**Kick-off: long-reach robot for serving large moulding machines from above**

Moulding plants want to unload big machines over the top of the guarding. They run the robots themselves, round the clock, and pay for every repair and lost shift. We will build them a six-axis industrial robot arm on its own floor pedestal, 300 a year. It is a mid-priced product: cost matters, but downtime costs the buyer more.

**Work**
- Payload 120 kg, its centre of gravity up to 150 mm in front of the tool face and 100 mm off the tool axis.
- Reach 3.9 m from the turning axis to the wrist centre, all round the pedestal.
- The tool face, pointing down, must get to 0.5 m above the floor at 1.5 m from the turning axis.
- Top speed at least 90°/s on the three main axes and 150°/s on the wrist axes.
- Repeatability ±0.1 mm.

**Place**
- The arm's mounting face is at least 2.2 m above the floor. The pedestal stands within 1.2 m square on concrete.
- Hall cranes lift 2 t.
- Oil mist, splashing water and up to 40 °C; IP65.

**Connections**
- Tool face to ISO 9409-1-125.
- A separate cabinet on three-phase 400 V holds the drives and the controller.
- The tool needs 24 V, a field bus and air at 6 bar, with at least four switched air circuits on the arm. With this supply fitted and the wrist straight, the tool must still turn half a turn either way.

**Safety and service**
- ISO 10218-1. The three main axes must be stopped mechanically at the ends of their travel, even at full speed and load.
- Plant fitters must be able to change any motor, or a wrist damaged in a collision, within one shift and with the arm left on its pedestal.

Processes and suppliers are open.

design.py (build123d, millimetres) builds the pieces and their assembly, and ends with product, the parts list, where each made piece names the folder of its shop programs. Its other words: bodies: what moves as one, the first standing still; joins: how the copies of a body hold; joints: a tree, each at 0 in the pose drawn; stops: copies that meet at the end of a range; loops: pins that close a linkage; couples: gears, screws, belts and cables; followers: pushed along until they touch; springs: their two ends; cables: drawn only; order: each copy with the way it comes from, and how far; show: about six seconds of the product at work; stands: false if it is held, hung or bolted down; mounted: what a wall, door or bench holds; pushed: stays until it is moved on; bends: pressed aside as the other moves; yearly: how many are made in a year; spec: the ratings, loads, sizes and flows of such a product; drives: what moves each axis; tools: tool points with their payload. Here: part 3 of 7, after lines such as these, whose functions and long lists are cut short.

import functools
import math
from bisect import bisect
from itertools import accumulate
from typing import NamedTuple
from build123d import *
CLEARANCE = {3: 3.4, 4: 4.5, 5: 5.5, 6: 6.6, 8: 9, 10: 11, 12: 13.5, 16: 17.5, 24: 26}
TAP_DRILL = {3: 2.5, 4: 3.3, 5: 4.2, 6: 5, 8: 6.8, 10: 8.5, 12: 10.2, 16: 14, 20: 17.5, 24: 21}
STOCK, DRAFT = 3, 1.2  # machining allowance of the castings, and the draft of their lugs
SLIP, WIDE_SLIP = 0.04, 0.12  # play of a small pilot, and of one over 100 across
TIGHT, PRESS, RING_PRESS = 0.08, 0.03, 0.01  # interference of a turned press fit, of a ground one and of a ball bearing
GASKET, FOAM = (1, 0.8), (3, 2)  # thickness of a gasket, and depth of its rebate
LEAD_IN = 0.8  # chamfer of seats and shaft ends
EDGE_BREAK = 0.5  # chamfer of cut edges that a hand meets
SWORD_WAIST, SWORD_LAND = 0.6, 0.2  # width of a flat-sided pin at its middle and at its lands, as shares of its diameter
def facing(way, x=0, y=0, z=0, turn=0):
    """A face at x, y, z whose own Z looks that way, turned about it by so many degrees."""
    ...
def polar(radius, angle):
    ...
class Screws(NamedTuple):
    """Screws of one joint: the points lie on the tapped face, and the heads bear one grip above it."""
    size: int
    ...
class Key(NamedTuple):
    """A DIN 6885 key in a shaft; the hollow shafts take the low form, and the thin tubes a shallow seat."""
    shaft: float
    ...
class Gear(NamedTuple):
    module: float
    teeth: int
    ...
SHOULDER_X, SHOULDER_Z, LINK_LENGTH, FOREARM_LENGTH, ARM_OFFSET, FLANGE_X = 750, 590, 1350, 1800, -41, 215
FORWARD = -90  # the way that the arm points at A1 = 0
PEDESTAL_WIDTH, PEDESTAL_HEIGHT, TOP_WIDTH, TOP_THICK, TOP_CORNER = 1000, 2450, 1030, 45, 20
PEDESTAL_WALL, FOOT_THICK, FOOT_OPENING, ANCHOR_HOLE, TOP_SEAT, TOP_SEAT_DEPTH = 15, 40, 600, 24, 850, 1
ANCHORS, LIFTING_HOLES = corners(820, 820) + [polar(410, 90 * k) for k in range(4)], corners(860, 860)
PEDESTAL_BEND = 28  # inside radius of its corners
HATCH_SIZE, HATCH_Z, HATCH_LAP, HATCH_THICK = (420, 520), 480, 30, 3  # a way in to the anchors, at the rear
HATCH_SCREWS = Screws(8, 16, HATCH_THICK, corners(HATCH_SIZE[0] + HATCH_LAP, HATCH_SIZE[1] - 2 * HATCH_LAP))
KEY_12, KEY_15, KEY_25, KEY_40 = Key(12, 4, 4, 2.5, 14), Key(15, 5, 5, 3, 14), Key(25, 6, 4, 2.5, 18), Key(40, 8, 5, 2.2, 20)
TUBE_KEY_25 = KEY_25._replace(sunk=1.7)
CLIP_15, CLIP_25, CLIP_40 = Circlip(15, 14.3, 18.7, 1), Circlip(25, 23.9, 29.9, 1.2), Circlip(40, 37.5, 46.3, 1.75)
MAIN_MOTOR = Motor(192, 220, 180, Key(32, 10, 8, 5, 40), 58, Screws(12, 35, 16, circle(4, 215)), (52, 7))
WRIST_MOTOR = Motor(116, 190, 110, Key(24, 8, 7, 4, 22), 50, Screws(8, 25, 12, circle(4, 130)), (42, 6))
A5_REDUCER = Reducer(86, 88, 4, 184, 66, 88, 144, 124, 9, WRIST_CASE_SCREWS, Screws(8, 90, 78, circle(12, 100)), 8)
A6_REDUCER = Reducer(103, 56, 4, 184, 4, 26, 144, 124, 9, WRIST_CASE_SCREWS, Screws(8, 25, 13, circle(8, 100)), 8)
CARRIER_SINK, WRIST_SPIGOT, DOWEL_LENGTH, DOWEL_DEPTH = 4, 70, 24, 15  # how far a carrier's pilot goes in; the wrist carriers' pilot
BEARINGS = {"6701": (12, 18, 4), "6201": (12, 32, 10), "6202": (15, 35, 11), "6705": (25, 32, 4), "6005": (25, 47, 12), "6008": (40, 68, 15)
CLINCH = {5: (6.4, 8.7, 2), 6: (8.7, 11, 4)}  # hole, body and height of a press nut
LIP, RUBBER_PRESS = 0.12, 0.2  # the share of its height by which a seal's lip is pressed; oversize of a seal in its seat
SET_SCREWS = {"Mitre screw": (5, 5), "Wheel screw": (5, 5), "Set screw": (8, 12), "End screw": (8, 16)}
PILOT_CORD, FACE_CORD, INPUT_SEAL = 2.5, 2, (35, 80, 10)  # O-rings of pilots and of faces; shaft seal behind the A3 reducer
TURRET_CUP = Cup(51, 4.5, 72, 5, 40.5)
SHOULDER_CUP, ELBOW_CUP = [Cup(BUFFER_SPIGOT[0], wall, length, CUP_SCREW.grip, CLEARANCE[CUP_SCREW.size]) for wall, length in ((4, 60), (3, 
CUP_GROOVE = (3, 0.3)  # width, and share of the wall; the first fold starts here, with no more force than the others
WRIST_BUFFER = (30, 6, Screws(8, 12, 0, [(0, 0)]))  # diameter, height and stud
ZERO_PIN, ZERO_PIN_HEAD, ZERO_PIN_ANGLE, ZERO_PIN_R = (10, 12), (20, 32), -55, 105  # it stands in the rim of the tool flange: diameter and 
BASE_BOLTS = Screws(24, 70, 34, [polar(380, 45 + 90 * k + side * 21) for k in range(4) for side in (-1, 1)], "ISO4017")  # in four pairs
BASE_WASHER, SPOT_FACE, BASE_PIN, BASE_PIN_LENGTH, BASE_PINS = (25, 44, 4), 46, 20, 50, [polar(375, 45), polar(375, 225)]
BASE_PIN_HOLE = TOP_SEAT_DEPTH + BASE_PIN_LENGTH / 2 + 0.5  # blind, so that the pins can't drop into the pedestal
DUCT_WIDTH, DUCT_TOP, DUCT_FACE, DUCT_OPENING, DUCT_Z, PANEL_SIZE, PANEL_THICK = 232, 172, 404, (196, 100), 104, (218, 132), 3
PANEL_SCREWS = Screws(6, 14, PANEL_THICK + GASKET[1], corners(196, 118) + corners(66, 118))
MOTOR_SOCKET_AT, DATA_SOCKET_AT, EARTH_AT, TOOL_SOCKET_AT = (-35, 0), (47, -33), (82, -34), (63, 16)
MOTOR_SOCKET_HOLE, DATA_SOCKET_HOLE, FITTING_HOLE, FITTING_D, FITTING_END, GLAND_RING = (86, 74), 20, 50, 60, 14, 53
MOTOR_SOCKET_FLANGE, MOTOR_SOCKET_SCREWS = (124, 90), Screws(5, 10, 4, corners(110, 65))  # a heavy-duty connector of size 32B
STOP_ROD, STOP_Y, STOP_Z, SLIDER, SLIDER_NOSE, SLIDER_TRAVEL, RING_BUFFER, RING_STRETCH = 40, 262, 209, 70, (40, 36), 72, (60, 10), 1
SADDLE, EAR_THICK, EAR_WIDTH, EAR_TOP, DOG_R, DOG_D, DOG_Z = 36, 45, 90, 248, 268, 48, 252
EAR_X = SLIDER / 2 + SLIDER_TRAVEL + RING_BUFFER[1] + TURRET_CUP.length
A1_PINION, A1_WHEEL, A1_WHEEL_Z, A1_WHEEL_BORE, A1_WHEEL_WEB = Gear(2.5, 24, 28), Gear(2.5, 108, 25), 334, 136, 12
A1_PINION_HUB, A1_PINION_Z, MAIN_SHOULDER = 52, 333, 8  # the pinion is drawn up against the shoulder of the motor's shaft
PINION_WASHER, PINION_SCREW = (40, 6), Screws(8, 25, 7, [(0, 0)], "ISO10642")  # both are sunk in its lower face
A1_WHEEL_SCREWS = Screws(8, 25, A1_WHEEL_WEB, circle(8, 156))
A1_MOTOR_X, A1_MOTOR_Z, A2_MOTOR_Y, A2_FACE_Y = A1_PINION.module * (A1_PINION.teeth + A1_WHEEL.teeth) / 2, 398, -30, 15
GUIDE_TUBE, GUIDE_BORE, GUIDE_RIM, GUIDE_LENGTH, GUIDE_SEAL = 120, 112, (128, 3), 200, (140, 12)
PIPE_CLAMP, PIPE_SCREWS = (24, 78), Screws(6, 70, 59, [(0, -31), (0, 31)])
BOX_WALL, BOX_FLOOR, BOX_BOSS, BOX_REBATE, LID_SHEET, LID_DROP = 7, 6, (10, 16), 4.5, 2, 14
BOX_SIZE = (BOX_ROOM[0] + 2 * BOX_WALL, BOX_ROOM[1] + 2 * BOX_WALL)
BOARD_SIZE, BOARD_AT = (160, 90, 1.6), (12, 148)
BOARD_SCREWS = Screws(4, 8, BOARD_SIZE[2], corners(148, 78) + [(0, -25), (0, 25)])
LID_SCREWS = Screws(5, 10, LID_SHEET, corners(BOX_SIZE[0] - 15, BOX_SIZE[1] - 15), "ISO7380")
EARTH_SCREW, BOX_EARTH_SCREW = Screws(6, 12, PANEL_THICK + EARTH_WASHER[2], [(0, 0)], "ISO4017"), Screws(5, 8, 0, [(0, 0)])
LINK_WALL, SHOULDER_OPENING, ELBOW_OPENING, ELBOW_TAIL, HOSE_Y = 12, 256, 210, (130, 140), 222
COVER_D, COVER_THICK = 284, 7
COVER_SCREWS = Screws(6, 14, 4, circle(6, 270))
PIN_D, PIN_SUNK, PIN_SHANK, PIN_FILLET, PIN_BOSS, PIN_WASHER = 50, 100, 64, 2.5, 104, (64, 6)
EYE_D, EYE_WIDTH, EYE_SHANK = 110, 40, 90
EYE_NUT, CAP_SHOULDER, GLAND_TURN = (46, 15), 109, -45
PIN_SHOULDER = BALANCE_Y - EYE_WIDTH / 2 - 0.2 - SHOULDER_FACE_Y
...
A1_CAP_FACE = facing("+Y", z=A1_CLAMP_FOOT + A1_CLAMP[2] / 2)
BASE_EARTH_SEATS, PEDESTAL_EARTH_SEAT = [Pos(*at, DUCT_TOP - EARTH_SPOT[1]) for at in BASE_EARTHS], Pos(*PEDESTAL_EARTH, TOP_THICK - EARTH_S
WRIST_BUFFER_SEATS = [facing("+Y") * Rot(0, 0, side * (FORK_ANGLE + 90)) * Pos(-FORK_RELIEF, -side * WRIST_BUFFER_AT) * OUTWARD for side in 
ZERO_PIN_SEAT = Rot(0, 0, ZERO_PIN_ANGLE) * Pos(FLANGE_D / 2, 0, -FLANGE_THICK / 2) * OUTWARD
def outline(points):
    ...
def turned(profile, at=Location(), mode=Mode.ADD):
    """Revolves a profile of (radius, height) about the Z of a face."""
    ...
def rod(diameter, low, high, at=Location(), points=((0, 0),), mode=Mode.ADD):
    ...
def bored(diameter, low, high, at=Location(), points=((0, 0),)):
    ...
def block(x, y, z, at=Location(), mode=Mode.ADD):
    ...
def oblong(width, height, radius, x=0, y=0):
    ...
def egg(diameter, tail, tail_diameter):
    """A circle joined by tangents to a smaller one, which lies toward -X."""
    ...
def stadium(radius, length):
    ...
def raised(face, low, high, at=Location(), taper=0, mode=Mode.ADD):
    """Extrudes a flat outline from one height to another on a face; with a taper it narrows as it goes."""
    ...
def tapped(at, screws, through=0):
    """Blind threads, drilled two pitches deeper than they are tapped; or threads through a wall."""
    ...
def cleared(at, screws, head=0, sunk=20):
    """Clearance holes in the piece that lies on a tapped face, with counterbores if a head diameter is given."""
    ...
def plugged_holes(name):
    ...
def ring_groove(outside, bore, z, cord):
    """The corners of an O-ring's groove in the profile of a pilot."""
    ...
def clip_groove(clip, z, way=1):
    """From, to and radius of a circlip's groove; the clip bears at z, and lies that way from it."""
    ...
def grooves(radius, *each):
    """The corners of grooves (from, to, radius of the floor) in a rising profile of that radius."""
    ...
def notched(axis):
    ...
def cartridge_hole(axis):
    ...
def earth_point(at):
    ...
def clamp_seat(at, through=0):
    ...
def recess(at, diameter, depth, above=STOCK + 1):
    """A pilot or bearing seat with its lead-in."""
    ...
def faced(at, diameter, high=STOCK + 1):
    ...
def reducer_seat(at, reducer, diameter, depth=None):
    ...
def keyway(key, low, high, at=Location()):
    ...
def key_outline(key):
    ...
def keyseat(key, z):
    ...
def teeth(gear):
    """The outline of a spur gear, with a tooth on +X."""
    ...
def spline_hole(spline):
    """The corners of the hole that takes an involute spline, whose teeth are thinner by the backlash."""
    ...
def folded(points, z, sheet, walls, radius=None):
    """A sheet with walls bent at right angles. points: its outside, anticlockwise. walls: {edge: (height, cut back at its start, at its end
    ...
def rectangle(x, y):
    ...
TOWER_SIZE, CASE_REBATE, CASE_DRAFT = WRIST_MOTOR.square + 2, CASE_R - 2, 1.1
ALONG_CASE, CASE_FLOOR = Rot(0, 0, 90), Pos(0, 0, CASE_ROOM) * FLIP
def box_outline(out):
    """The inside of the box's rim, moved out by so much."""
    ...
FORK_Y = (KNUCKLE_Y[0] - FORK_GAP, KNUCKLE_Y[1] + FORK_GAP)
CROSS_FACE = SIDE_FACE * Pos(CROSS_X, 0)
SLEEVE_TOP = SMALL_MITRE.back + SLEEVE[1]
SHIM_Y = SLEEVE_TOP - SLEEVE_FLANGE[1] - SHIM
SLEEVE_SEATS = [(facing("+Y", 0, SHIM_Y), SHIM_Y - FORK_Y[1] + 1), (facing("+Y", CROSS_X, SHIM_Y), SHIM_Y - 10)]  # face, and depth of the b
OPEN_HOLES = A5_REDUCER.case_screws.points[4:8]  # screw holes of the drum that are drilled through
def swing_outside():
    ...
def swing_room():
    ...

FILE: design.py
def make_swing_frame():
    with BuildPart() as frame:
        add(swing_outside())
        add(swing_room(), mode=Mode.SUBTRACT)
        reducer_seat(A5_SEAT, A5_REDUCER, 2 * DRUM_R + 6, A5_REDUCER.flange_from - FORK_GAP + 1)
        bored(TAP_DRILL[A5_REDUCER.case_screws.size], A5_SEAT.position.Y - FORK_Y[0] - 1, 0, A5_SEAT, OPEN_HOLES)
        reducer_seat(A6_SEAT, A6_REDUCER, 2 * HEAD[-1][1] + 6)
        block((-SIDE_R - 5, CROSS_X + SIDE_R + 5), (-SIDE_R - 5, SIDE_R + 5), (0, STOCK + 1), SIDE_FACE, Mode.SUBTRACT)
        for at, depth in SLEEVE_SEATS:
            faced(at, SLEEVE_FLANGE[0] + 2, SIDE_FLOOR - SHIM_Y + 1)
            recess(at, SLEEVE[0], depth, 1)
            tapped(at, SLEEVE_SCREWS)
        bored(OIL_WAY, 12 - SIDE_Y, SIDE_FLOOR - SIDE_Y + 1, CROSS_FACE, OIL_WAYS)
        tapped(SIDE_FACE, SIDE_COVER_SCREWS)
        for at in WRIST_BUFFER_SEATS:
            tapped(at, WRIST_BUFFER[2])
        cartridge_hole("A5")
        cartridge_hole("A6")
    return frame.part


# ======== Pedestal

SHELL_HEIGHT = PEDESTAL_HEIGHT - TOP_THICK - FOOT_THICK
SHELL_PLACE = facing("-Y", 0, PEDESTAL_WIDTH / 2, FOOT_THICK)
HATCH_FACE = Pos(0, HATCH_Z) * FLIP


def make_pedestal_front():
    with BuildPart() as shell:
        wall = (PEDESTAL_WIDTH / 2, 0, 0)
        folded(rectangle((-PEDESTAL_WIDTH / 2, PEDESTAL_WIDTH / 2), (0, SHELL_HEIGHT)), 0, PEDESTAL_WALL, {1: wall, 3: wall}, PEDESTAL_BEND)
    return shell.part


def make_pedestal_rear():
    with BuildPart() as shell:
        add(make_pedestal_front())
        raised(oblong(*HATCH_SIZE, 60), -PEDESTAL_WALL - 1, 1, HATCH_FACE, mode=Mode.SUBTRACT)
        tapped(HATCH_FACE, HATCH_SCREWS, through=PEDESTAL_WALL + 1)
    return shell.part


def make_hatch():
    with BuildPart() as hatch:
        raised(oblong(HATCH_SIZE[0] + 2 * HATCH_LAP, HATCH_SIZE[1] + 2 * HATCH_LAP, 20), 0, HATCH_THICK)
        cleared(Location(), HATCH_SCREWS)
    return hatch.part


def make_pedestal_foot():
    with BuildPart() as foot:
        raised(oblong(PEDESTAL_WIDTH, PEDESTAL_WIDTH, 20), 0, FOOT_THICK)
        raised(oblong(FOOT_OPENING, FOOT_OPENING, 80), -1, FOOT_THICK + 1, mode=Mode.SUBTRACT)
        bored(ANCHOR_HOLE, -1, FOOT_THICK + 1, points=ANCHORS)
    return foot.part


def cable_opening():
    return Rot(0, 0, FORWARD) * egg(*CABLE_OPENING)


def make_pedestal_top():
    with BuildPart() as top:
        raised(oblong(TOP_WIDTH, TOP_WIDTH, TOP_CORNER), 0, TOP_THICK)
        chamfer(top.edges().filter_by(Plane.XY), EDGE_BREAK)
        bored(TOP_SEAT, TOP_THICK - TOP_SEAT_DEPTH, TOP_THICK + 1)
        raised(cable_opening(), -1, TOP_THICK + 1, mode=Mode.SUBTRACT)
        chamfer(top.edges(Select.LAST).filter_by(Plane.XY), EDGE_BREAK)
        bored(BASE_BOLTS.size, -1, TOP_THICK + 1, points=BASE_BOLTS.points + LIFTING_HOLES)
        for point in BASE_PINS:
            turned([(0, 1), (BASE_PIN / 2, 1), (BASE_PIN / 2, -BASE_PIN_HOLE), (0, -BASE_PIN_HOLE - 0.3 * BASE_PIN)], Pos(*point, TOP_THICK), Mode.SUBTRACT)
        earth_point(PEDESTAL_EARTH_SEAT)
        clamp_seat(DROP_CLAMP_SEAT)
    return top.part


def make_pedestal_bar():
    """It is fitted between the walls of the pedestal's front half and fillet-welded."""
    end, (front, rear), (inner, outer) = PEDESTAL_WIDTH / 2 - PEDESTAL_WALL, BAR_Y, BAR_LUGS
    half = [(end, front), (end, rear), *[(x, y, -BAR_CORNER) for x, y in ((outer, rear), (outer, 0), (inner, 0), (inner, rear))]]
    with BuildPart() as bar:
        raised(outline([*half, *[(-x, *rest) for x, *rest in half[::-1]]]), 0, PEDESTAL_WALL)
        clamp_seat(BAR_SEAT, through=PEDESTAL_WALL)
    return bar.part


# ======== Clamps of the leads through A1. The cap is screwed home on its clamp, which sets the squeeze

def clamp_half(length, side):
    block((-length / 2, length / 2), (0, side * A1_CLAMP[1]), (A1_CLAMP_FOOT, A1_CLAMP_TOP))
    for x, bore in A1_LANES.values():
        for mouth in (Pos(x, 0, A1_CLAMP_TOP), Pos(x, 0, A1_CLAMP_FOOT) * FLIP):
            recess(mouth, bore, A1_CLAMP[2] / 2)


def make_cable_clamp():
    r = (A1_CLAMP_SPOT[0] - FOOT_PLAY) / 2
    with BuildPart() as clamp:
        clamp_half(A1_CLAMP[0], -1)
        for point in A1_CLAMP_SCREWS.points:
            turned([(0, 0), (r, 0, EDGE_BREAK), (r, A1_CLAMP_FOOT), (0, A1_CLAMP_FOOT)], Pos(*point))
        cleared(Location(), A1_CLAMP_SCREWS, A1_CLAMP_COUNTERBORE)
        tapped(A1_CAP_FACE, A1_CAP_SCREWS)
    return clamp.part


def make_cable_clamp_cap():
    with BuildPart() as cap:
        clamp_half(A1_CAP_LENGTH, 1)
        cleared(A1_CAP_FACE, A1_CAP_SCREWS)
    return cap.part


# ======== Connector panel, lid, board and gaskets

def make_connector_panel():
    with BuildPart() as panel:
        raised(oblong(*PANEL_SIZE, 8), 0, PANEL_THICK)
        cleared(Location(), PANEL_SCREWS)
        raised(oblong(*MOTOR_SOCKET_HOLE, 3, *MOTOR_SOCKET_AT), -1, PANEL_THICK + 1, mode=Mode.SUBTRACT)
        bored(CLINCH[MOTOR_SOCKET_SCREWS.size][0], -1, PANEL_THICK + 1, Pos(*MOTOR_SOCKET_AT), MOTOR_SOCKET_SCREWS.points)
        cleared(Pos(*EARTH_AT), EARTH_SCREW)
        bored(DATA_SOCKET_HOLE + 0.5, -1, PANEL_THICK + 1, points=[DATA_SOCKET_AT])
        bored(FITTING_HOLE + 0.5, -1, PANEL_THICK + 1, points=[TOOL_SOCKET_AT])
    return panel.part


def make_box_lid():
    with BuildPart() as lid:
        x, y = [(-side / 2 - 2 * LID_SHEET, side / 2 + 2 * LID_SHEET) for side in BOX_SIZE]
        folded(rectangle(x, y), LID_SHEET, LID_SHEET, {k: (-LID_DROP, 0.5, 0.5) for k in range(4)})
        cleared(Location(), LID_SCREWS)
    return lid.part


def make_lid_gasket():
    """One ring of closed-cell foam, which the lid squeezes by a third."""
    with BuildPart() as gasket:
        raised(box_outline(BOX_REBATE - 0.2), 0, FOAM[0])
        raised(box_outline(0), -1, FOAM[0] + 1, mode=Mode.SUBTRACT)
    return gasket.part


def make_panel_gasket():
    with BuildPart() as gasket:
        raised(oblong(*PANEL_SIZE, 8), 0, GASKET[0])
        raised(oblong(*DUCT_OPENING, 16), -1, GASKET[0] + 1, mode=Mode.SUBTRACT)
        cleared(Location(), PANEL_SCREWS)
    return gasket.part


def flat_gasket(at, length, inside, rebate, holes):
    """It lies in a cover's rebate, whose rim bears on the casting and limits the squeeze. holes: {diameter: points}."""
    with BuildPart() as gasket:
        raised(stadium(rebate - 0.3, length), 0, GASKET[0], at)
        raised(stadium(inside, length), -1, GASKET[0] + 1, at, mode=Mode.SUBTRACT)
        for diameter, points in holes.items():
            bored(diameter, -1, GASKET[0] + 1, points=points)
    return gasket.part


def make_case_gasket():
    return flat_gasket(ALONG_CASE, 2 * MOTOR_SPACING, CASE_ROOM_R, CASE_REBATE, {CLEARANCE[CASE_SCREWS.size]: CASE_SCREWS.points, CLEARANCE[CASE_DOWEL]: CASE_DOWELS, 2 * WHEEL_ROOM_R: [(0, 0)]})


def make_side_gasket():
    return flat_gasket(Pos(CROSS_X / 2, 0), CROSS_X, SIDE_ROOM_R, SIDE_REBATE, {CLEARANCE[SIDE_COVER_SCREWS.size]: SIDE_COVER_SCREWS.points})


def make_resolver_board():
    with BuildPart() as board:
        raised(oblong(*BOARD_SIZE[:2], 3), 0, BOARD_SIZE[2])
        bored(4.3, -1, BOARD_SIZE[2] + 1, points=BOARD_SCREWS.points)
    return board.part


# ======== Gears and shafts

def gear_blank(gear, bore, hub):
    """Teeth from z = 0, with a hub (diameter, length) above them."""
    r, top = bore / 2, gear.width
    return [(r, 0, 0.5), (gear.tip, 0), (gear.tip, top), (hub[0] / 2, top), (hub[0] / 2, top + hub[1], 0.5), (r, top + hub[1], 0.5)]


def cut_teeth(gear, z=0):
    raised(Face(Wire.make_circle(gear.tip + 2), [teeth(gear).outer_wire()]), z, z + gear.width, mode=Mode.SUBTRACT)


REAR_GEAR_TOP = CASE_DEPTH - MOTOR_SHOULDER
REAR_GEAR_LOW = REAR_GEAR_TOP - REAR_WHEEL.width - REAR_HUB
# The input pair of A1 runs at 12 m/s. It comes with the reducer, whose maker grinds its flanks on the finished bores after hardening
A1_PINION_BLANK = gear_blank(A1_PINION, MAIN_MOTOR.key.shaft, hub=(A1_PINION_HUB, A1_MOTOR_Z - MAIN_SHOULDER - A1_PINION_Z - A1_PINION.width))
A1_WHEEL_BLANK = [(A1_WHEEL_BORE / 2, 0, LEAD_IN), (A1_WHEEL.tip, 0), (A1_WHEEL.tip, A1_WHEEL.width), (118, A1_WHEEL.width, 0.5), (118, A1_WHEEL_WEB, -3), (A1_WHEEL_BORE / 2, A1_WHEEL_WEB)]
# The fast gears of the wrist's drive are bought hardened and ground. The rear wheels and the side gears slide on by hand
MOTOR_GEAR_BLANK = gear_blank(MOTOR_GEAR, WRIST_MOTOR.key.shaft, hub=(44, REAR_HUB))
A4_WHEEL_BLANK = gear_blank(REAR_WHEEL, A4_TUBE[0], hub=(56, REAR_GEAR_LOW - 1))
A4_WHEEL_SCREW = Pos(KEY_40.reach - 0.2, 0, REAR_WHEEL.width + 4.5) * OUTWARD
A5_WHEEL_BLANK = gear_blank(REAR_WHEEL, A5_TUBE[0], hub=(33, A5_BEARING_Z - REAR_GEAR_TOP))
SIDE_GEAR_BLANK = gear_blank(SIDE_GEAR, KEY_15.shaft, hub=SIDE_GEAR_HUB)


def keyed_gear(gear, blank, key):
    with BuildPart() as wheel:
        turned(blank)
        cut_teeth(gear)
        keyway(key, -1, blank[-1][1] + 1)
    return wheel.part


def make_a1_pinion():
    with BuildPart() as pinion:
        add(keyed_gear(A1_PINION, A1_PINION_BLANK, MAIN_MOTOR.key))
        recess(FLIP, PINION_WASHER[0] + 0.5, PINION_WASHER[1])
    return pinion.part


def make_a1_wheel():
    with BuildPart() as wheel:
        turned(A1_WHEEL_BLANK)
        cut_teeth(A1_WHEEL)
        cleared(Location(), A1_WHEEL_SCREWS)
    return wheel.part


def make_motor_gear():
    return keyed_gear(MOTOR_GEAR, MOTOR_GEAR_BLANK, WRIST_MOTOR.key)


def make_a4_wheel():
    with BuildPart() as wheel:
        add(keyed_gear(REAR_WHEEL, A4_WHEEL_BLANK, KEY_40))
        bored(SET_SCREWS["Wheel screw"][0], -1, 8, A4_WHEEL_SCREW)
    return wheel.part


def make_a5_wheel():
    return keyed_gear(REAR_WHEEL, A5_WHEEL_BLANK, TUBE_KEY_25)


def make_side_gear():
    return keyed_gear(SIDE_GEAR, SIDE_GEAR_BLANK, KEY_15)


SMALL_KEY_AT, LARGE_KEY_AT = SMALL_MITRE.back - 9, LARGE_MITRE.back - 11  # from the apex
CROSS_KEYS = (SMALL_KEY_AT, SIDE_GEAR_TOP - 9)
# Where the circlips of the tubes bear, and the way that they lie from there
A4_CLIPS = [(FOREARM_REAR - A4_BEARING_Z, -1), (FOREARM_REAR - A4_BEARING_Z + BEARINGS["6008"][2], 1)]
A5_CLIPS = [(FOREARM_REAR - A5_BEARING_Z - BEARINGS["6005"][2], -1), (FOREARM_REAR - REAR_GEAR_TOP + REAR_WHEEL.width, 1)]


class Shaft(NamedTuple):
    """A shaft whose z is the forearm's x, with a key near one end; the wrist's own shafts have a spline at the other."""
    profile: list
    key: Key
    key_at: float
    spline: Gear = None


def long_shaft(stock, key, key_at, clip=None, clips=()):
    """It is ground to a sliding fit in its bearings, wheel and seals; a tube's bore stays as drawn."""
    outside, bore, start, end = stock
    r, inside, (deep, long) = (outside - SLIP) / 2, bore / 2, SHAFT_LEAD
    mouth = [(inside, start + long), (inside + deep, start)] if bore else [(0, start)]
    return Shaft([*mouth, (r - deep, start), (r, start + long), *grooves(r, *[clip_groove(clip, *at) for at in clips]), (r, end - long), (r - deep, end), (inside, end)], key, key_at)


def stub_shaft(axis, stock, key, key_at):
    """Only its front end, for a bearing and the mitre gear, is a press fit. In front of its spline is a relief for the hob."""
    outside, bore, start, end = stock
    slip, tight, seat, spline = (outside - SLIP) / 2, (outside + RING_PRESS) / 2, STUB_SEATS[axis], SPLINES[axis]
    root, relief_from = spline.tip - 2.5 * spline.module, start + spline.width
    mouth = [(bore / 2, start + STUB_BORE[1]), (STUB_BORE[0] / 2, start + STUB_BORE[1]), (STUB_BORE[0] / 2, start, 0.3)] if bore else [(0, start)]
    profile = [*mouth, (spline.tip, start, 2 * spline.module), (spline.tip, relief_from), (root, relief_from), (root, relief_from + SPLINE_RELIEF),
               (slip, relief_from + SPLINE_RELIEF, slip - spline.tip), (slip, seat), (tight, seat), (tight, end, 0.5), (bore / 2, end)]
    return Shaft(profile, key, key_at, spline)


SHAFTS = {"A4 shaft": long_shaft(A4_TUBE, KEY_40, FOREARM_REAR - 14, CLIP_40, A4_CLIPS),
          "A5 shaft": long_shaft(A5_TUBE, TUBE_KEY_25, FOREARM_REAR - 42.5, CLIP_25, A5_CLIPS),
          "A6 shaft": long_shaft(A6_ROD, KEY_12, A6_ROD[2] + 10),
          "A5 stub": stub_shaft("A5", A5_STUB, KEY_25, FOREARM_LENGTH - LARGE_KEY_AT),
          "A6 stub": stub_shaft("A6", A6_STUB, KEY_12, FOREARM_LENGTH + SMALL_KEY_AT)}


def muff_pin_line(end=0):
    """The cross hole of a muff, and of the long shaft that ends there."""
    return facing("+X", z=end + MUFF_PIN_Z)


def keyed_shaft(name):
    profile, key, key_at, spline = SHAFTS[name]
    with BuildPart() as shaft:
        turned(profile)
        if spline:
            cut_teeth(spline, min(z for _, z, *_ in profile))
        else:
            bored(MUFF_PIN, -key.shaft, key.shaft, muff_pin_line(profile[-1][1]))
        keyseat(key, key_at)
    return shaft.part


def make_a4_shaft():
    return keyed_shaft("A4 shaft")


def make_a5_shaft():
    return keyed_shaft("A5 shaft")


def make_a6_shaft():
    return keyed_shaft("A6 shaft")


def make_a5_stub():
    return keyed_shaft("A5 stub")


def make_a6_stub():
    return keyed_shaft("A6 stub")


def muff_profile(axis):
    """The blank of the sleeve that is pressed and pinned onto a long shaft, whose end lies at z = 0. Its splined half slides over the wrist's shaft."""
    spline, socket = SPLINES[axis], (LONG_SHAFTS[axis][0] - SLIP - PRESS) / 2
    bore, end = spline.tip - 2 * spline.module, SPLINE_GAP + spline.width
    return [(bore, 0), (socket, 0), (socket, -spline.width, 0.5), (MUFF_D[axis] / 2, -spline.width, 0.5), (MUFF_D[axis] / 2, end, 0.5), (bore, end, 2.5 * spline.module)]


def muff(axis):
    profile = muff_profile(axis)
    with BuildPart() as sleeve:
        turned(profile)
        raised(outline(spline_hole(SPLINES[axis])), -1, profile[-1][1] + 1, mode=Mode.SUBTRACT)
        bored(MUFF_PIN, -MUFF_D[axis], MUFF_D[axis], muff_pin_line())
    return sleeve.part


def make_a4_muff():
    return muff("A4")


def make_a5_muff():
    return muff("A5")


def make_a6_muff():
    return muff("A6")


CROSS_TIGHT, CROSS_SLIP = (KEY_15.shaft + RING_PRESS) / 2, (KEY_15.shaft - SLIP / 2) / 2  # radius under the bearings and the mitre gear, and under the side gear
CROSS_SHAFT_PROFILE = [(0, CROSS_SHAFT[0]), (CROSS_TIGHT, CROSS_SHAFT[0], 0.5), (CROSS_TIGHT, SLEEVE_TOP), (CROSS_SLIP, SLEEVE_TOP), *grooves(CROSS_SLIP, clip_groove(CLIP_15, SIDE_GEAR_TOP)),
                       (CROSS_SLIP, CROSS_SHAFT[1], 0.5), (0, CROSS_SHAFT[1])]


def make_cross_shaft():
    with BuildPart() as shaft:
        turned(CROSS_SHAFT_PROFILE)
        for z in CROSS_KEYS:
            keyseat(KEY_15, z)
    return shaft.part


# ======== Turned pieces of the arm

def revolved(profile):
    with BuildPart() as piece:
        turned(profile)
    return piece.part


def washer_profile(bore, outside, thick):
    return [(bore / 2, 0), (outside / 2, 0, 0.5), (outside / 2, thick, 0.5), (bore / 2, thick)]


GUIDE_SEAT, GUIDE_SEAT_TOP, GUIDE_RING_Z = 122, 19, 11  # the rim lies between the carrier and the base
GUIDE_TUBE_PROFILE = [(GUIDE_BORE / 2, 0, 2), (GUIDE_RIM[0] / 2 - 0.2, 0), (GUIDE_RIM[0] / 2 - 0.2, GUIDE_RIM[1]), ((GUIDE_SEAT + TIGHT) / 2, GUIDE_RIM[1]),
                      *ring_groove(GUIDE_SEAT + TIGHT, GUIDE_SEAT, GUIDE_RING_Z, FACE_CORD), ((GUIDE_SEAT + TIGHT) / 2, GUIDE_SEAT_TOP), (GUIDE_TUBE / 2, GUIDE_SEAT_TOP + 3), (GUIDE_TUBE / 2, GUIDE_LENGTH, 1),
                      (GUIDE_BORE / 2, GUIDE_LENGTH, 1.5)]
COVER_PILOT = SHOULDER_OPENING + 2 * STOCK - 2
SHOULDER_COVER = [(0, -3), (COVER_PILOT / 2 - 0.1, -3, LEAD_IN), (COVER_PILOT / 2 - 0.1, 0), (COVER_D / 2, 0), (COVER_D / 2, COVER_SCREWS.grip, 1), (125, COVER_SCREWS.grip), (115, COVER_THICK), (0, COVER_THICK)]
A5_COVER = [(0, 8), (68, 8, -3), (68, 0), (A5_REDUCER.flange / 2, 0), (A5_REDUCER.flange / 2, 10, -6), (66, A5_COVER_HEIGHT), (0, A5_COVER_HEIGHT)]
CAP_PRESS, CAP_SEAT_R, CAP_SEAT_DEPTH = 0.05, BEARINGS["6201"][1] / 2, BEARINGS["6201"][2]  # the seat is at size: the press fit of the cap closes it by 0.015
NECK_CAP = [(0, 13), (13, 13), (13, CAP_SEAT_DEPTH), (CAP_SEAT_R, CAP_SEAT_DEPTH), (CAP_SEAT_R, 0, 0.5), ((CAP[0] + CAP_PRESS) / 2, 0, LEAD_IN), ((CAP[0] + CAP_PRESS) / 2, CAP[1], 1), (0, CAP[1])]
PULLER_HOLES = Screws(5, 8, 0, [(0, -25), (0, 25)])
# Only the inner rings of a sleeve's bearings are pressed, which takes 0.008 of their 0.011 to 0.025 of clearance; the outer rings slide in
SLEEVE_SEAT, SLEEVE_DEPTH = (BEARINGS["6202"][1] + SLIP / 2) / 2, BEARINGS["6202"][2]
SLEEVE_R, SLEEVE_SHANK = (SLEEVE[0] - SLIP / 2) / 2, SLEEVE[1] - SLEEVE_FLANGE[1]
BEARING_SLEEVE = [(SLEEVE_SEAT, 0, 0.5), (SLEEVE_R - LEAD_IN, 0), (SLEEVE_R, 2), *ring_groove(2 * SLEEVE_R, SLEEVE[0], SLEEVE_RING_Z, FACE_CORD), (SLEEVE_R, SLEEVE_SHANK),
                  (SLEEVE_FLANGE[0] / 2, SLEEVE_SHANK, 0.5), (SLEEVE_FLANGE[0] / 2, SLEEVE[1], 0.5), (SLEEVE_SEAT, SLEEVE[1], 0.5), (SLEEVE_SEAT, SLEEVE[1] - SLEEVE_DEPTH),
                  (15, SLEEVE[1] - SLEEVE_DEPTH), (15, SLEEVE_DEPTH), (SLEEVE_SEAT, SLEEVE_DEPTH)]
SLEEVE_FOOT, SLEEVE_OIL_WAYS = Pos(0, 0, SLEEVE_SHANK - SHIM), [(side * x, y) for side in (-1, 1) for x, y in OIL_WAYS]  # it fits either way round
TOOL_FLANGE = [(0, CARRIER_SINK - FLANGE_THICK), (WRIST_SPIGOT / 2, CARRIER_SINK - FLANGE_THICK), (WRIST_SPIGOT / 2, -FLANGE_THICK, LEAD_IN), (FLANGE_D / 2, -FLANGE_THICK, 1), (FLANGE_D / 2, 0, 1),
               (FLANGE_BORE[0] / 2, 0, LEAD_IN), (FLANGE_BORE[0] / 2, -FLANGE_BORE[1]), (0, -FLANGE_BORE[1])]
ROD_SEAT = Rot(0, 0, 180) * Pos(ROD_FLAT, 0, -FLANGE_THICK / 2) * OUTWARD
GEAR_WASHER_PROFILE, PIN_WASHER_PROFILE = washer_profile(CLEARANCE[8], *GEAR_WASHER), washer_profile(CLEARANCE[12], *PIN_WASHER)
PINION_COUNTERSINK = 2.24 * PINION_SCREW.size  # for an ISO 10642 head
PINION_WASHER_PROFILE = [*washer_profile(CLEARANCE[8], *PINION_WASHER)[:-1], (CLEARANCE[8] / 2, PINION_WASHER[1], (PINION_COUNTERSINK - CLEARANCE[8]) / 2)]


def make_guide_tube():
    return revolved(GUIDE_TUBE_PROFILE)


def make_shoulder_cover():
    with BuildPart() as cover:
        turned(SHOULDER_COVER)
        cleared(Location(), COVER_SCREWS)
    return cover.part


def make_a5_cover():
    with BuildPart() as cover:
        turned(A5_COVER)
        cleared(Location(), A5_COVER_SCREWS, 10)
    return cover.part


SIDE_POCKET, SIDE_REBATE, SIDE_ROUND = (54, 7), 68.5, 6  # radius and depth; radius of the rebate


def make_side_cover():
    with BuildPart() as cover:
        raised(stadium(SIDE_R, CROSS_X), 0, SIDE_COVER_HEIGHT, Pos(CROSS_X / 2, 0))
        fillet(cover.edges().group_by(Axis.Z)[-1], SIDE_ROUND)
        raised(stadium(SIDE_POCKET[0], CROSS_X), -1, SIDE_POCKET[1], Pos(CROSS_X / 2, 0), mode=Mode.SUBTRACT)
        cleared(Location(), SIDE_COVER_SCREWS, 10)
        raised(stadium(SIDE_REBATE, CROSS_X), -1, GASKET[1], Pos(CROSS_X / 2, 0), mode=Mode.SUBTRACT)
        plugged_holes("side cover")
    return cover.part


def make_neck_cap():
    with BuildPart() as cap:
        turned(NECK_CAP)
        tapped(Pos(0, 0, CAP[1]), PULLER_HOLES)
    return cap.part

def make_bearing_sleeve():
    with BuildPart() as sleeve:
        turned(BEARING_SLEEVE)
        cleared(SLEEVE_FOOT, SLEEVE_SCREWS, SLEEVE_COUNTERBORE)
        bored(SLEEVE_SCREWS.size, SLEEVE_SHANK - 1, SLEEVE[1] + 1, points=JACKING_HOLES)
        bored(OIL_WAY, SLEEVE_SHANK - 1, SLEEVE[1] + 1, points=SLEEVE_OIL_WAYS)
    return sleeve.part


def make_sleeve_shim():
    with BuildPart() as shim:
        rod(SLEEVE_FLANGE[0], 0, SHIM)
        bored(SLEEVE[0] + 1, -1, SHIM + 1)
        cleared(Location(), SLEEVE_SCREWS)
        bored(OIL_WAY, -1, SHIM + 1, points=SLEEVE_OIL_WAYS)
    return shim.part


def make_pinion_washer():
    return revolved(PINION_WASHER_PROFILE)


def make_gear_washer():
    return revolved(GEAR_WASHER_PROFILE)


def make_tool_flange():
    with BuildPart() as flange:
        turned(TOOL_FLANGE)
        back = Pos(0, 0, -FLANGE_THICK)
        cleared(back, A6_REDUCER.carrier_screws, 14)
        bored(A6_REDUCER.dowel, -1, DOWEL_DEPTH, back, A6_REDUCER.dowel_at)
        tapped(Location(), TOOL_SCREWS)
        bored(FLANGE_DOWEL, -12, 1, points=[(FLANGE_CIRCLE / 2, 0)])
        faced(ROD_SEAT, 2 * ROD_FOOT, FLANGE_D / 2 - ROD_FLAT + 1)
        tapped(ROD_SEAT, ROD_SCREWS)
        bored(ZERO_PIN[0], -ZERO_PIN[1] - 2, 1, ZERO_PIN_SEAT)
    return flange.part


ZERO_PIN_PROFILE = [(0, -ZERO_PIN[1]), ((ZERO_PIN[0] + PRESS) / 2, -ZERO_PIN[1], LEAD_IN), ((ZERO_PIN[0] + PRESS) / 2, 0), (ZERO_PIN_HEAD[0] / 2, 0, 0.5), (ZERO_PIN_HEAD[0] / 2, ZERO_PIN_HEAD[1], LEAD_IN),
                    (0, ZERO_PIN_HEAD[1])]


def make_zeroing_pin():
    """It is pressed in with its notch toward the head."""
    with BuildPart() as pin:
        turned(ZERO_PIN_PROFILE)
        notched("A6")
    return pin.part


# ======== Trailing stop of A1, and the cups of all three main stops

STOP_CLIP = EAR_X + EAR_THICK + 1
STOP_ROD_R, STOP_ROD_END = STOP_ROD / 2 - SLIP, STOP_CLIP + 7
STOP_ROD_PROFILE = [(0, -STOP_ROD_END), (STOP_ROD_R, -STOP_ROD_END, 1.5), *grooves(STOP_ROD_R, *[clip_groove(CLIP_40, side * STOP_CLIP, side) for side in (-1, 1)]),
                    (STOP_ROD_R, STOP_ROD_END, 1.5), (0, STOP_ROD_END)]


def make_stop_rod():
    return revolved(STOP_ROD_PROFILE)


def make_stop_slider():
    """Its underside runs just over the duct, which keeps its nose upright."""
    side = (-SLIDER / 2, SLIDER / 2)
    with BuildPart() as slider:
        block(side, side, side)
        rod(SLIDER_NOSE[0], side[1], side[1] + SLIDER_NOSE[1])
        recess(facing("+X", side[1]), STOP_ROD, SLIDER + 1)
    return slider.part


def cup_profile(cup):
    inside, outside, (wide, share) = cup.bore / 2, cup.bore / 2 + cup.wall, CUP_GROOVE
    start = (cup.floor + cup.length - wide) / 2
    return [(cup.hole / 2, 0), (outside, 0, 0.5), *grooves(outside, (start, start + wide, outside - share * cup.wall)), (outside, cup.length, 0.5), (inside, cup.length, 0.5),
            (inside, cup.floor), (cup.hole / 2, cup.floor)]


def make_turret_cup():
    return revolved(cup_profile(TURRET_CUP))


def make_shoulder_cup():
    return revolved(cup_profile(SHOULDER_CUP))


def make_elbow_cup():
    return revolved(cup_profile(ELBOW_CUP))


# ======== Counterbalance

def stud(shoulder, way, length=ROD_STUD):
    """The corners of a threaded end of the cylinder, from its shoulder to its tip."""
    r = ROD_THREAD / 2
    return [(r - 1.6, shoulder), (r - 1.6, shoulder + 4 * way), (r, shoulder + 4 * way), (r, shoulder + length * way, 1.5), (0, shoulder + length * way)]


def plug(shoulder, way):
    """The corners of a plug that screws into the barrel, with the groove of its O-ring."""
    r, fit = BARREL_THREAD / 2, BARREL_BORE / 2 - SLIP
    steps = [(r - 1.6, 0), (r - 1.6, 4), (r, 4), (r, THREAD_LENGTH, 1.5), (fit, THREAD_LENGTH), (fit, PLUG_GROOVE), (BARREL_BORE / 2 - GROOVE_DEPTH, PLUG_GROOVE),
             (BARREL_BORE / 2 - GROOVE_DEPTH, PLUG_GROOVE + GROOVE_WIDTH), (fit, PLUG_GROOVE + GROOVE_WIDTH), (fit, PLUG_IN, 1)]
    return [(radius, shoulder + z * way, *rest) for radius, z, *rest in steps]


def barrel_end(face, way):
    r = BARREL_THREAD / 2
    steps = [(r, 0), (r, THREAD_LENGTH + 1), (r + 0.3, THREAD_LENGTH + 1), (r + 0.3, THREAD_LENGTH + 5), (r - FINE / 2, THREAD_LENGTH + 5), (BARREL_BORE / 2, THREAD_LENGTH + 8)]
    return [(radius, face + z * way) for radius, z in steps]


PLUG_GROOVE, ROD_BAND, ROD_GROOVE, PISTON_BANDS, BOOT_SEAT = 33, 36, 49, (4, PISTON_LENGTH - 4 - BAND[1]), (56, 12)
PISTON_GROOVE, PISTON_R, GUIDE_R = (PISTON_LENGTH - PISTON_SEAL[1]) / 2, BARREL_BORE / 2 - BAND_GAP, ROD_D / 2 + BAND_GAP
SPANNER_HOLE, SPANNER_HOLES, TOMMY_HOLE = (6, 8), [(-28, 0), (28, 0)], Pos(0, 0, -EYE_SHANK - 20) * OUTWARD  # to tighten piston, end cap and rod
BARREL_END = BARREL_FROM + BARREL_LENGTH
BARREL = [*barrel_end(0, 1)[::-1], (BARREL_D / 2, 0, 1), (BARREL_D / 2, BARREL_LENGTH, 1), *barrel_end(BARREL_LENGTH, -1)]
CAP_STUD = CAP_SHOULDER - EYE_SHANK + ROD_STUD
END_CAP = [*stud(CAP_SHOULDER, -1, CAP_STUD)[::-1], (BARREL_D / 2, CAP_SHOULDER, 1), (BARREL_D / 2, BARREL_FROM), *plug(BARREL_FROM, 1), (0, BARREL_FROM + PLUG_IN)]
VENT, VENT_SEAT = Screws(5, 5, 0, [(0, 0)]), Pos(0, -34, CAP_SHOULDER) * FLIP
GLAND = [(GLAND_ROOM[0] / 2, -PLUG_IN, 0.5), *plug(0, -1)[::-1], (GLAND_D / 2, 0, 1), (GLAND_D / 2, GLAND_LENGTH - BOOT_SEAT[1], 3), (BOOT_SEAT[0] / 2, GLAND_LENGTH - BOOT_SEAT[1]), (BOOT_SEAT[0] / 2, GLAND_LENGTH, 1),
         (GUIDE_R, GLAND_LENGTH, LEAD_IN), *grooves(GUIDE_R, (ROD_BAND, ROD_BAND + BAND[1], ROD_D / 2 + BAND[0]), (ROD_GROOVE, ROD_GROOVE + ROD_SEAL[1], ROD_SEAL[0] / 2))[::-1],
         (GUIDE_R, GLAND_ROOM[1], LEAD_IN), (GLAND_ROOM[0] / 2, GLAND_ROOM[1])]
PORTS = [Rot(0, 0, angle) * Pos(PORT_FLAT, 0, PORT_Z) * OUTWARD for angle in (0, 90)]
GAUGE_SEAT, RELIEF_SEAT = [Rot(0, 0, angle) * Pos(GLAND_D / 2, 0, PORT_Z) * OUTWARD for angle in (45, 135)]
PISTON_SEAT = PISTON_LENGTH - ROD_SPIGOT[1] - 1
PISTON = [(ROD_THREAD / 2, 0), (PISTON_R, 0, 1), *grooves(PISTON_R, *sorted([*[(z, z + BAND[1], BARREL_BORE / 2 - BAND[0]) for z in PISTON_BANDS], (PISTON_GROOVE, PISTON_GROOVE + PISTON_SEAL[1], PISTON_SEAL[0] / 2)])),
          (PISTON_R, PISTON_LENGTH, 1), (ROD_SPIGOT[0] / 2, PISTON_LENGTH, LEAD_IN), (ROD_SPIGOT[0] / 2, PISTON_SEAT), (ROD_THREAD / 2, PISTON_SEAT)]
ROD_SHOULDER = PISTON_LENGTH - PISTON_BACK
SPIGOT_END, SPIGOT_RING_Z, SPIGOT_D = ROD_SHOULDER - ROD_SPIGOT[1], ROD_SHOULDER - ROD_SPIGOT[1] / 2, ROD_SPIGOT[0] - SLIP
PISTON_ROD = [*stud(SPIGOT_END, -1)[::-1], (SPIGOT_D / 2, SPIGOT_END, LEAD_IN), *ring_groove(SPIGOT_D, ROD_SPIGOT[0], SPIGOT_RING_Z, FACE_CORD), (SPIGOT_D / 2, ROD_SHOULDER),
              (ROD_D / 2 - SLIP, ROD_SHOULDER, 0.5), (ROD_D / 2 - SLIP, -EYE_SHANK, 1.5), *stud(-EYE_SHANK, 1)]
# The pin is chilled to go into its seat. At the safety valve's 68 kN it is bent by 155 MPa there, and by 115 at the fillet of its journal
PIN_BORE = CLEARANCE[PIN_SCREW.size]
PIVOT_PIN = [(PIN_BORE / 2, -PIN_SUNK), ((PIN_SHANK + TIGHT) / 2, -PIN_SUNK, 1.5), ((PIN_SHANK + TIGHT) / 2, PIN_SHOULDER, 0.5), ((PIN_D - SLIP) / 2, PIN_SHOULDER, -PIN_FILLET),
             ((PIN_D - SLIP) / 2, PIN_TOP, 1), (PIN_BORE / 2, PIN_TOP)]


def make_barrel():
    return revolved(BARREL)


def make_end_cap():
    with BuildPart() as cap:
        turned(END_CAP)
        bored(TAP_DRILL[VENT.size], CAP_SHOULDER - BARREL_FROM - PLUG_IN - 1, 0, VENT_SEAT)
        tapped(VENT_SEAT, VENT)
        bored(SPANNER_HOLE[0], -SPANNER_HOLE[1], 1, Pos(0, 0, CAP_SHOULDER) * FLIP, SPANNER_HOLES)
    return cap.part


def make_gland():
    with BuildPart() as gland:
        turned(GLAND)
        for at in PORTS:
            block((-40, 40), (-30, 30), (0, 5), at, Mode.SUBTRACT)
            bored(PORT, GLAND_ROOM[0] / 2 - PORT_FLAT - 3, 1, at)
        for at in (GAUGE_SEAT, RELIEF_SEAT):
            bored(GAUGE_PORT, (GLAND_ROOM[0] - GLAND_D) / 2 - 3, 1, at)
    return gland.part


def make_piston():
    with BuildPart() as piston:
        turned(PISTON)
        bored(SPANNER_HOLE[0], -SPANNER_HOLE[1], 1, FLIP, SPANNER_HOLES)
    return piston.part


def make_piston_rod():
    with BuildPart() as piece:
        turned(PISTON_ROD)
        bored(SPANNER_HOLE[0] + 2, -ROD_D, ROD_D, TOMMY_HOLE)
    return piece.part


def make_pivot_pin():
    return revolved(PIVOT_PIN)


def make_pin_washer():
    return revolved(PIN_WASHER_PROFILE)


# ======== Tool supply

COVER_SCREW = Screws(5, 8, COVER_SHEET, [(0, 0)], "ISO7380")
RIGHT_FACES = [facing("+Y", x, HOSE_BOX_Y[1] - COVER_SHEET, COVER_SCREW_Z) for x in RIGHT_SCREWS_X]
LEFT_FACES = [facing("-Y", x, HOSE_BOX_Y[0] + COVER_SHEET, COVER_SCREW_Z) for x in LEFT_SCREWS_X]
TUNNEL_FACES = [facing(way, x, y, COVER_SCREW_Z) for x in TUNNEL_SCREWS_X for way, y in (("+Y", HOSE_BOX_Y[1] - COVER_SHEET), ("-Y", TUNNEL_Y + COVER_SHEET))]
HOLDERS = [facing("+X", HOLDERS_X[0], *HOSE_AT), facing("+X", HOLDERS_X[1], *HOSE_AT) * Rot(0, 180, 0)]
HOLDER_FOOT = Pos(0, -HOLDER_SIZE[0] / 2, HOLDER_SIZE[1] / 2) * Rot(90, 0, 0) * Rot(0, 0, 90)
SPLITTER_FACE = Pos(*SPLITTER_AT, HOSE_BOX_Z[0])
GUIDE_FROM, GUIDE_TO = HOLDERS_X[0] + HOLDER_SIZE[1] - HOLDER_SIZE[2], HOLDERS_X[1] - HOLDER_SIZE[1] + HOLDER_SIZE[2]
BREAKOUT_FACE = Pos(*BREAKOUT_AT, HOSE_BOX_Z[0] + TRAY_SHEET) * FLIP
SPRING_LENGTH = GUIDE_TO - GUIDE_FROM - SEAT_LENGTH - OUTLET_FLANGE


def box_rear(inset):
    """The four rear corners of the hose box, anticlockwise."""
    (x, _), (left, right), (long, wide) = HOSE_BOX_X, HOSE_BOX_Y, HOSE_BOX_CORNER
    return [(x + long + inset, right - inset), (x + 2 * inset, right - wide - inset), (x + 2 * inset, left + wide + inset), (x + long + inset, left + inset)]


def along_rail(screws):
    """The share of those screws that one rail takes."""
    return screws._replace(points=[(0, y) for x, y in screws.points if x == PADS_X[0]])


def make_hose_rail():
    width, height, start, end = RAIL
    with BuildPart() as rail:
        block((-width / 2, width / 2), (end, start), (0, height))
        cleared(Location(), along_rail(RAIL_SCREWS), 15)
        tapped(Pos(0, 0, height), along_rail(TRAY_SCREWS))
        tapped(RAIL_CLAMP_SEAT, PIPE_SCREWS)
    return rail.part


def feed_slot(out=0):
    """The outline of the tray's slot for the feed hose, moved out by so much."""
    x, y, length, width, radius = FEED_SLOT
    return oblong(length + 2 * out, width + 2 * out, radius + out, x, y)


def make_hose_tray():
    with BuildPart() as tray:
        front, end, left, right, step = HOSE_BOX_X[1] - 5, TUNNEL_X - 5, HOSE_BOX_Y[0] + COVER_SHEET, HOSE_BOX_Y[1] - COVER_SHEET, TUNNEL_Y + COVER_SHEET
        folded([*box_rear(COVER_SHEET), (front, left), (front, step), (end, step), (end, right)], HOSE_BOX_Z[0], TRAY_SHEET, {3: (TRAY_LIP, 12, 0), 5: (TRAY_LIP, 12, 0), 7: (TRAY_LIP, 0, 12)})
        top = Pos(0, 0, HOSE_BOX_Z[0])
        raised(feed_slot(), -1, TRAY_SHEET + 1, top, mode=Mode.SUBTRACT)
        cleared(top, TRAY_SCREWS)
        cleared(SPLITTER_FACE, SPLITTER_SCREWS)
        cleared(BREAKOUT_FACE, BREAKOUT_SCREWS)
        for at in HOLDERS:
            cleared(at * HOLDER_FOOT, HOLDER_SCREWS)
        for at in RIGHT_FACES + LEFT_FACES + TUNNEL_FACES:
            bored(CLINCH[COVER_SCREW.size][0], -TRAY_SHEET - 1, 1, at)
        for at in TRAY_CLAMP_SEATS:
            bored(CLINCH[PIPE_SCREWS.size][0], -TRAY_SHEET - 1, 1, at, PIPE_SCREWS.points)
    return tray.part


def make_hose_cover():
    with BuildPart() as cover:
        drop = HOSE_BOX_Z[0] - HOSE_BOX_Z[1]
        walls = {k: (drop, 0.5, 0.5) for k in range(6)} | {4: (drop, 0.5, HOSE_BOX_Y[1] - TUNNEL_Y - 3)}
        folded([*box_rear(0), (HOSE_BOX_X[1], HOSE_BOX_Y[0]), (HOSE_BOX_X[1], HOSE_BOX_Y[1])], HOSE_BOX_Z[1], COVER_SHEET, walls)
        for at in RIGHT_FACES + LEFT_FACES:
            cleared(at, COVER_SCREW)
        top = Pos(0, 0, HOSE_BOX_Z[1])
        bored(CLINCH[UNIT_SCREWS.size][0], -COVER_SHEET - 1, 1, top, FRAME_SCREWS.points + UNIT_SCREWS.points + TOP_SCREWS.points)
        bored(AIR_HOLE, -COVER_SHEET - 1, 1, top, AIR_HOLES)
    return cover.part


def make_tunnel_cover():
    with BuildPart() as cover:
        drop = HOSE_BOX_Z[0] - HOSE_BOX_Z[1]
        folded(rectangle((HOSE_BOX_X[1] - 3, TUNNEL_X), (TUNNEL_Y, HOSE_BOX_Y[1])), HOSE_BOX_Z[1], COVER_SHEET, {0: (drop, 4, 0.5), 1: (drop, 0.5, 0.5), 2: (drop, 0.5, 4)})
        for at in TUNNEL_FACES:
            cleared(at, COVER_SCREW)
        notch = facing("+X", TUNNEL_X, *HOSE_AT)
        raised(oblong(HOLDER_BORE + 2, 2 * HOLDER_BORE, HOLDER_BORE / 2, 0, 1 - HOLDER_BORE / 2), -COVER_SHEET - 1, 1, notch, mode=Mode.SUBTRACT)
    return cover.part


def make_valve_frame():
    with BuildPart() as frame:
        folded(rectangle(FRAME_X, FRAME_Y), HOSE_BOX_Z[1], COVER_SHEET, {k: (FRAME_HEIGHT, 0.5, 0.5) for k in range(4)})
        top = Pos(0, 0, HOSE_BOX_Z[1])
        cleared(top, FRAME_SCREWS)
        cleared(top, UNIT_SCREWS)
        bored(AIR_HOLE, -1, COVER_SHEET + 1, top, AIR_HOLES)
    return frame.part


def make_guide_holder():
    side, thick, sunk = HOLDER_SIZE
    with BuildPart() as holder:
        block((-side / 2, side / 2), (-side / 2, side / 2), (0, thick))
        bored(HOLDER_BORE, -1, thick + 1)
        recess(Pos(0, 0, thick), GUIDE[0] + 0.5, sunk)
        tapped(HOLDER_FOOT, HOLDER_SCREWS)
    return holder.part


# The seat runs in the guide, and stops on the skirt of the outlet ring before the spring is solid. Its barb sits in a fold of the corrugated hose
SPRING_GUIDE, SKIRT = rectangle((GUIDE[1] / 2, GUIDE[0] / 2), (0, GUIDE_TO - GUIDE_FROM)), SPRING_LENGTH - STROKE
SPRING_SEAT = [(FEED_D / 2 + 1, 0, 1), (GUIDE[1] / 2 - 0.3, 0, 1), (GUIDE[1] / 2 - 0.3, SEAT_LENGTH), (HOSE_D / 2 + 0.5, SEAT_LENGTH), (HOSE_D / 2 - HOSE_FOLD, SEAT_LENGTH - 8),
               (HOSE_D / 2 - HOSE_FOLD, SEAT_LENGTH - 12), (HOSE_D / 2 + 0.5, SEAT_LENGTH - 12), (HOSE_D / 2 + 0.5, HOSE_END), (FEED_D / 2 + 1, HOSE_END)]
OUTLET_RING = [(HOSE_D / 2 + 1.5, 0, 1.5), (GUIDE[2] / 2, 0), (GUIDE[2] / 2, SKIRT_LEAD[1] - SKIRT), (GUIDE[2] / 2 + SKIRT_LEAD[0], -SKIRT), (GUIDE[1] / 2 - 0.3, -SKIRT),
               (GUIDE[1] / 2 - 0.3, OUTLET_FLANGE), (HOLDER_BORE / 2 - 0.1, OUTLET_FLANGE),
               (HOLDER_BORE / 2 - 0.1, OUTLET_LENGTH, 0.5), (HOSE_D / 2 + 5, OUTLET_LENGTH), (HOSE_D / 2 + 1.5, OUTLET_LENGTH / 2, -20)]
CLAMP_SCREWS = {"Set screw": Pos(-CLAMP_OFFSET - HOLDER_ROD / 2, 0, CLAMP_ROD_Z) * Rot(0, -90, 0), "End screw": Pos(END_GROOVE[0] / 2, 0, CLAMP_THICK / 2) * OUTWARD}  # at their tips


def make_spring_guide():
    return revolved(SPRING_GUIDE)


def make_spring_seat():
    return revolved(SPRING_SEAT)


def make_outlet_ring():
    return revolved(OUTLET_RING)


def make_return_spring():
    with BuildPart() as spring:
        rod(SPRING_D, 0, SPRING_LENGTH)
        bored(SPRING_D - 2 * SPRING_WIRE, 0, SPRING_LENGTH)
    return spring.part


def make_holder_rod():
    """A square arm along X, on a foot."""
    half = [(0, ROD_FOOT / 2), (ROD_SCREWS.grip, ROD_FOOT / 2, -3), (ROD_SCREWS.grip, HOLDER_ROD / 2, -3), (HOLDER_REACH - ROD_FLAT, HOLDER_ROD / 2, -3)]
    with BuildPart() as arm:
        raised(outline([*[(x, -y, *rest) for x, y, *rest in half], *half[::-1]]), -HOLDER_ROD / 2, HOLDER_ROD / 2)
        cleared(OUTWARD, ROD_SCREWS)
    return arm.part


def make_hose_clamp():
    with BuildPart() as clamp:
        raised(egg(2 * CLAMP_R, CLAMP_OFFSET, CLAMP_TAIL), 0, CLAMP_THICK)
        recess(FLIP, END_PIECE_D, CLAMP_THICK + 1)
        side = (-(HOLDER_ROD + ROD_PLAY) / 2, (HOLDER_ROD + ROD_PLAY) / 2)
        block(side, (-CLAMP_R, CLAMP_R), side, Pos(-CLAMP_OFFSET, 0, CLAMP_ROD_Z), Mode.SUBTRACT)
        for name, at in CLAMP_SCREWS.items():
            bored(SET_SCREWS[name][0], -3, 20, at)
    return clamp.part


# ======== Bought parts

HEADS = {"ISO4762": {4: (7, 4, 3), 5: (8.5, 5, 4), 6: (10, 6, 5), 8: (13, 8, 6), 10: (16, 10, 8), 12: (18, 12, 10), 16: (24, 16, 14)},
         "ISO7380": {5: (9.5, 2.75, 3), 8: (14, 4.4, 5)}, "ISO10642": {8: (17.92, 4.96, 5)}, "ISO4017": {6: (10, 4, 0), 24: (36, 15, 0)}}  # across, high, socket


def hexagon(across, low, high, mode=Mode.ADD):
    raised(outline([polar(across / math.sqrt(3), 60 * k) for k in range(6)]), low, high, mode=mode)


@functools.cache
def make_screw(norm, size, length):
    across, high, socket = HEADS[norm][size]
    shank = [(0, -length), (size / 2, -length, 0.6), (size / 2, 0)]
    with BuildPart() as screw:
        if norm == "ISO4017":
            turned([*shank, (0, 0)])
            hexagon(across, 0, high)
        elif norm == "ISO10642":
            turned([*shank[:2], (size / 2, -high), (across / 2, 0), (0, 0)])
            hexagon(socket, -0.7 * high, 1, Mode.SUBTRACT)
        else:
            head = [(across / 2, high, high / 10)] if norm == "ISO4762" else [(across / 2, high * 0.2), (across * 0.42, high * 0.62), (across * 0.24, high)]
            turned([*shank, (across / 2, 0), *head, (0, high)])
            hexagon(socket, high * 0.45, high + 1, Mode.SUBTRACT)
    return screw.part


@functools.cache
def make_set_screw(size, length):
    with BuildPart() as screw:
        turned([(0, -length), (size / 2, -length, 0.6), (size / 2, 0), (0, 0)])
        hexagon(size / 2, -size / 2, 1, Mode.SUBTRACT)
    return screw.part


@functools.cache
def make_dowel(diameter, length):
    return revolved([(0, 0), (diameter / 2, 0, diameter / 10), (diameter / 2, length, diameter / 10), (0, length)])


@functools.cache
def make_ring(bore, outside, width):
    """Washers, bushes, posts and bearings."""
    return revolved(rectangle((bore / 2, outside / 2), (0, width)))


def make_lip_seal(shaft, outside, width):
    """A radial shaft seal, drawn with its lip free."""
    r, high, rim = shaft / 2, (outside - shaft) / 2, (outside + RUBBER_PRESS) / 2
    return revolved([(r + high / 4, 0), (rim, 0), (rim, width), (r + high / 4, width), (r - LIP * high, 0.7 * width), (r - LIP * high, 0.5 * width)])


def make_damper(bearing, bore):
    """A rubber ring with a lip on each side of a bearing's outer ring, drawn free."""
    (_, outside, width), (deep, thick) = BEARINGS[bearing], DAMPER_LIP
    r, rim = outside / 2, bore / 2 + DAMPER_SQUEEZE
    return revolved([(r - deep, -thick), (rim, -thick, 0.5), (rim, width + thick, 0.5), (r - deep, width + thick), (r - deep, width), (r, width), (r, 0), (r - deep, 0)])


def make_piston_seal():
    """It is drawn with its lip free."""
    (floor, width), r = PISTON_SEAL, BARREL_BORE / 2
    high = r - floor / 2
    return revolved([(floor / 2, 0.3), (r - high / 4, 0.3), (r + LIP * high, 0.4 * width), (r + LIP * high, 0.6 * width), (r - high / 4, width - 0.3), (floor / 2, width - 0.3)])


def split_ring(bore, outside, width, gap):
    with BuildPart() as ring:
        turned(rectangle((bore / 2, outside / 2), (0, width)))
        block((-outside, 0), (-gap / 2, gap / 2), (-1, width + 1), mode=Mode.SUBTRACT)
    return ring.part


def make_band(bore):
    return split_ring(bore + SLIP / 2, bore + 2 * BAND[0] - SLIP, BAND[1] - 0.2, 2)


def make_circlip(clip):
    return split_ring(*sorted((clip.groove, clip.edge)), clip.thick, clip.seat / 8)


def make_spring_pin(length):
    """It is drawn as it sits, sprung shut from 4.5 across."""
    with BuildPart() as pin:
        turned(washer_profile(0.6 * MUFF_PIN, MUFF_PIN, length))
        block((-0.1, 0.1), (0, MUFF_PIN), (-1, length + 1), mode=Mode.SUBTRACT)
    return pin.part


def make_mitre_shim(key):
    return make_ring(key.shaft + 0.1, MITRE_SHIMS[key.shaft], SHIM)


@functools.cache
def make_sword_pin(diameter, length):
    """It clocks a piece that a pilot or a round pin centres. Its lower half is a press fit; its upper half is relieved to two lands along Y, so that its hole may lie 0.1 off along X."""
    tight, slip, half = (diameter + PRESS) / 2, (diameter - SLIP) / 2, length / 2
    r, waist, land = diameter / 2, SWORD_WAIST * diameter / 2, SWORD_LAND * diameter / 2
    with BuildPart() as pin:
        turned([(0, 0), (tight, 0, diameter / 20), (tight, half), (slip, half), (slip, length, diameter / 10), (0, length)])
        for turn in (0, 180):
            raised(outline([(waist, 0), (land, r), (diameter, r), (diameter, -r), (land, -r)]), half, length + 1, Rot(0, 0, turn), mode=Mode.SUBTRACT)
    return pin.part


@functools.cache
def make_o_ring(bore, cord):
    with BuildPart() as ring:
        Torus((bore + cord) / 2, cord / 2)
    return ring.part


@functools.cache
def make_key(key):
    with BuildPart() as piece:
        raised(key_outline(key), 0, key.height)
    return piece.part


@functools.cache
def make_bearing(name, ring, raceway=0):
    """The balls go with the outer ring. Where they alone hold the inner ring, their raceway in it is drawn."""
    bore, outside, width = BEARINGS[name]
    inside, rim = bore / 2 + 0.16 * (outside - bore), outside / 2 - 0.12 * (outside - bore)
    track = [(inside, width / 3), (inside - raceway, width / 2), (inside, 2 * width / 3)] if raceway else []
    if ring == "inner":
        return revolved([(bore / 2, 0), (inside, 0), *track, (inside, width), (bore / 2, width)])
    return revolved([(inside + 0.05, 0.3), (rim, 0.3), (rim, 0), (outside / 2, 0), (outside / 2, width), (rim, width), (rim, width - 0.3), (inside + 0.05, width - 0.3),
                     *[(r + 0.05, z) for r, z in track[::-1]]])
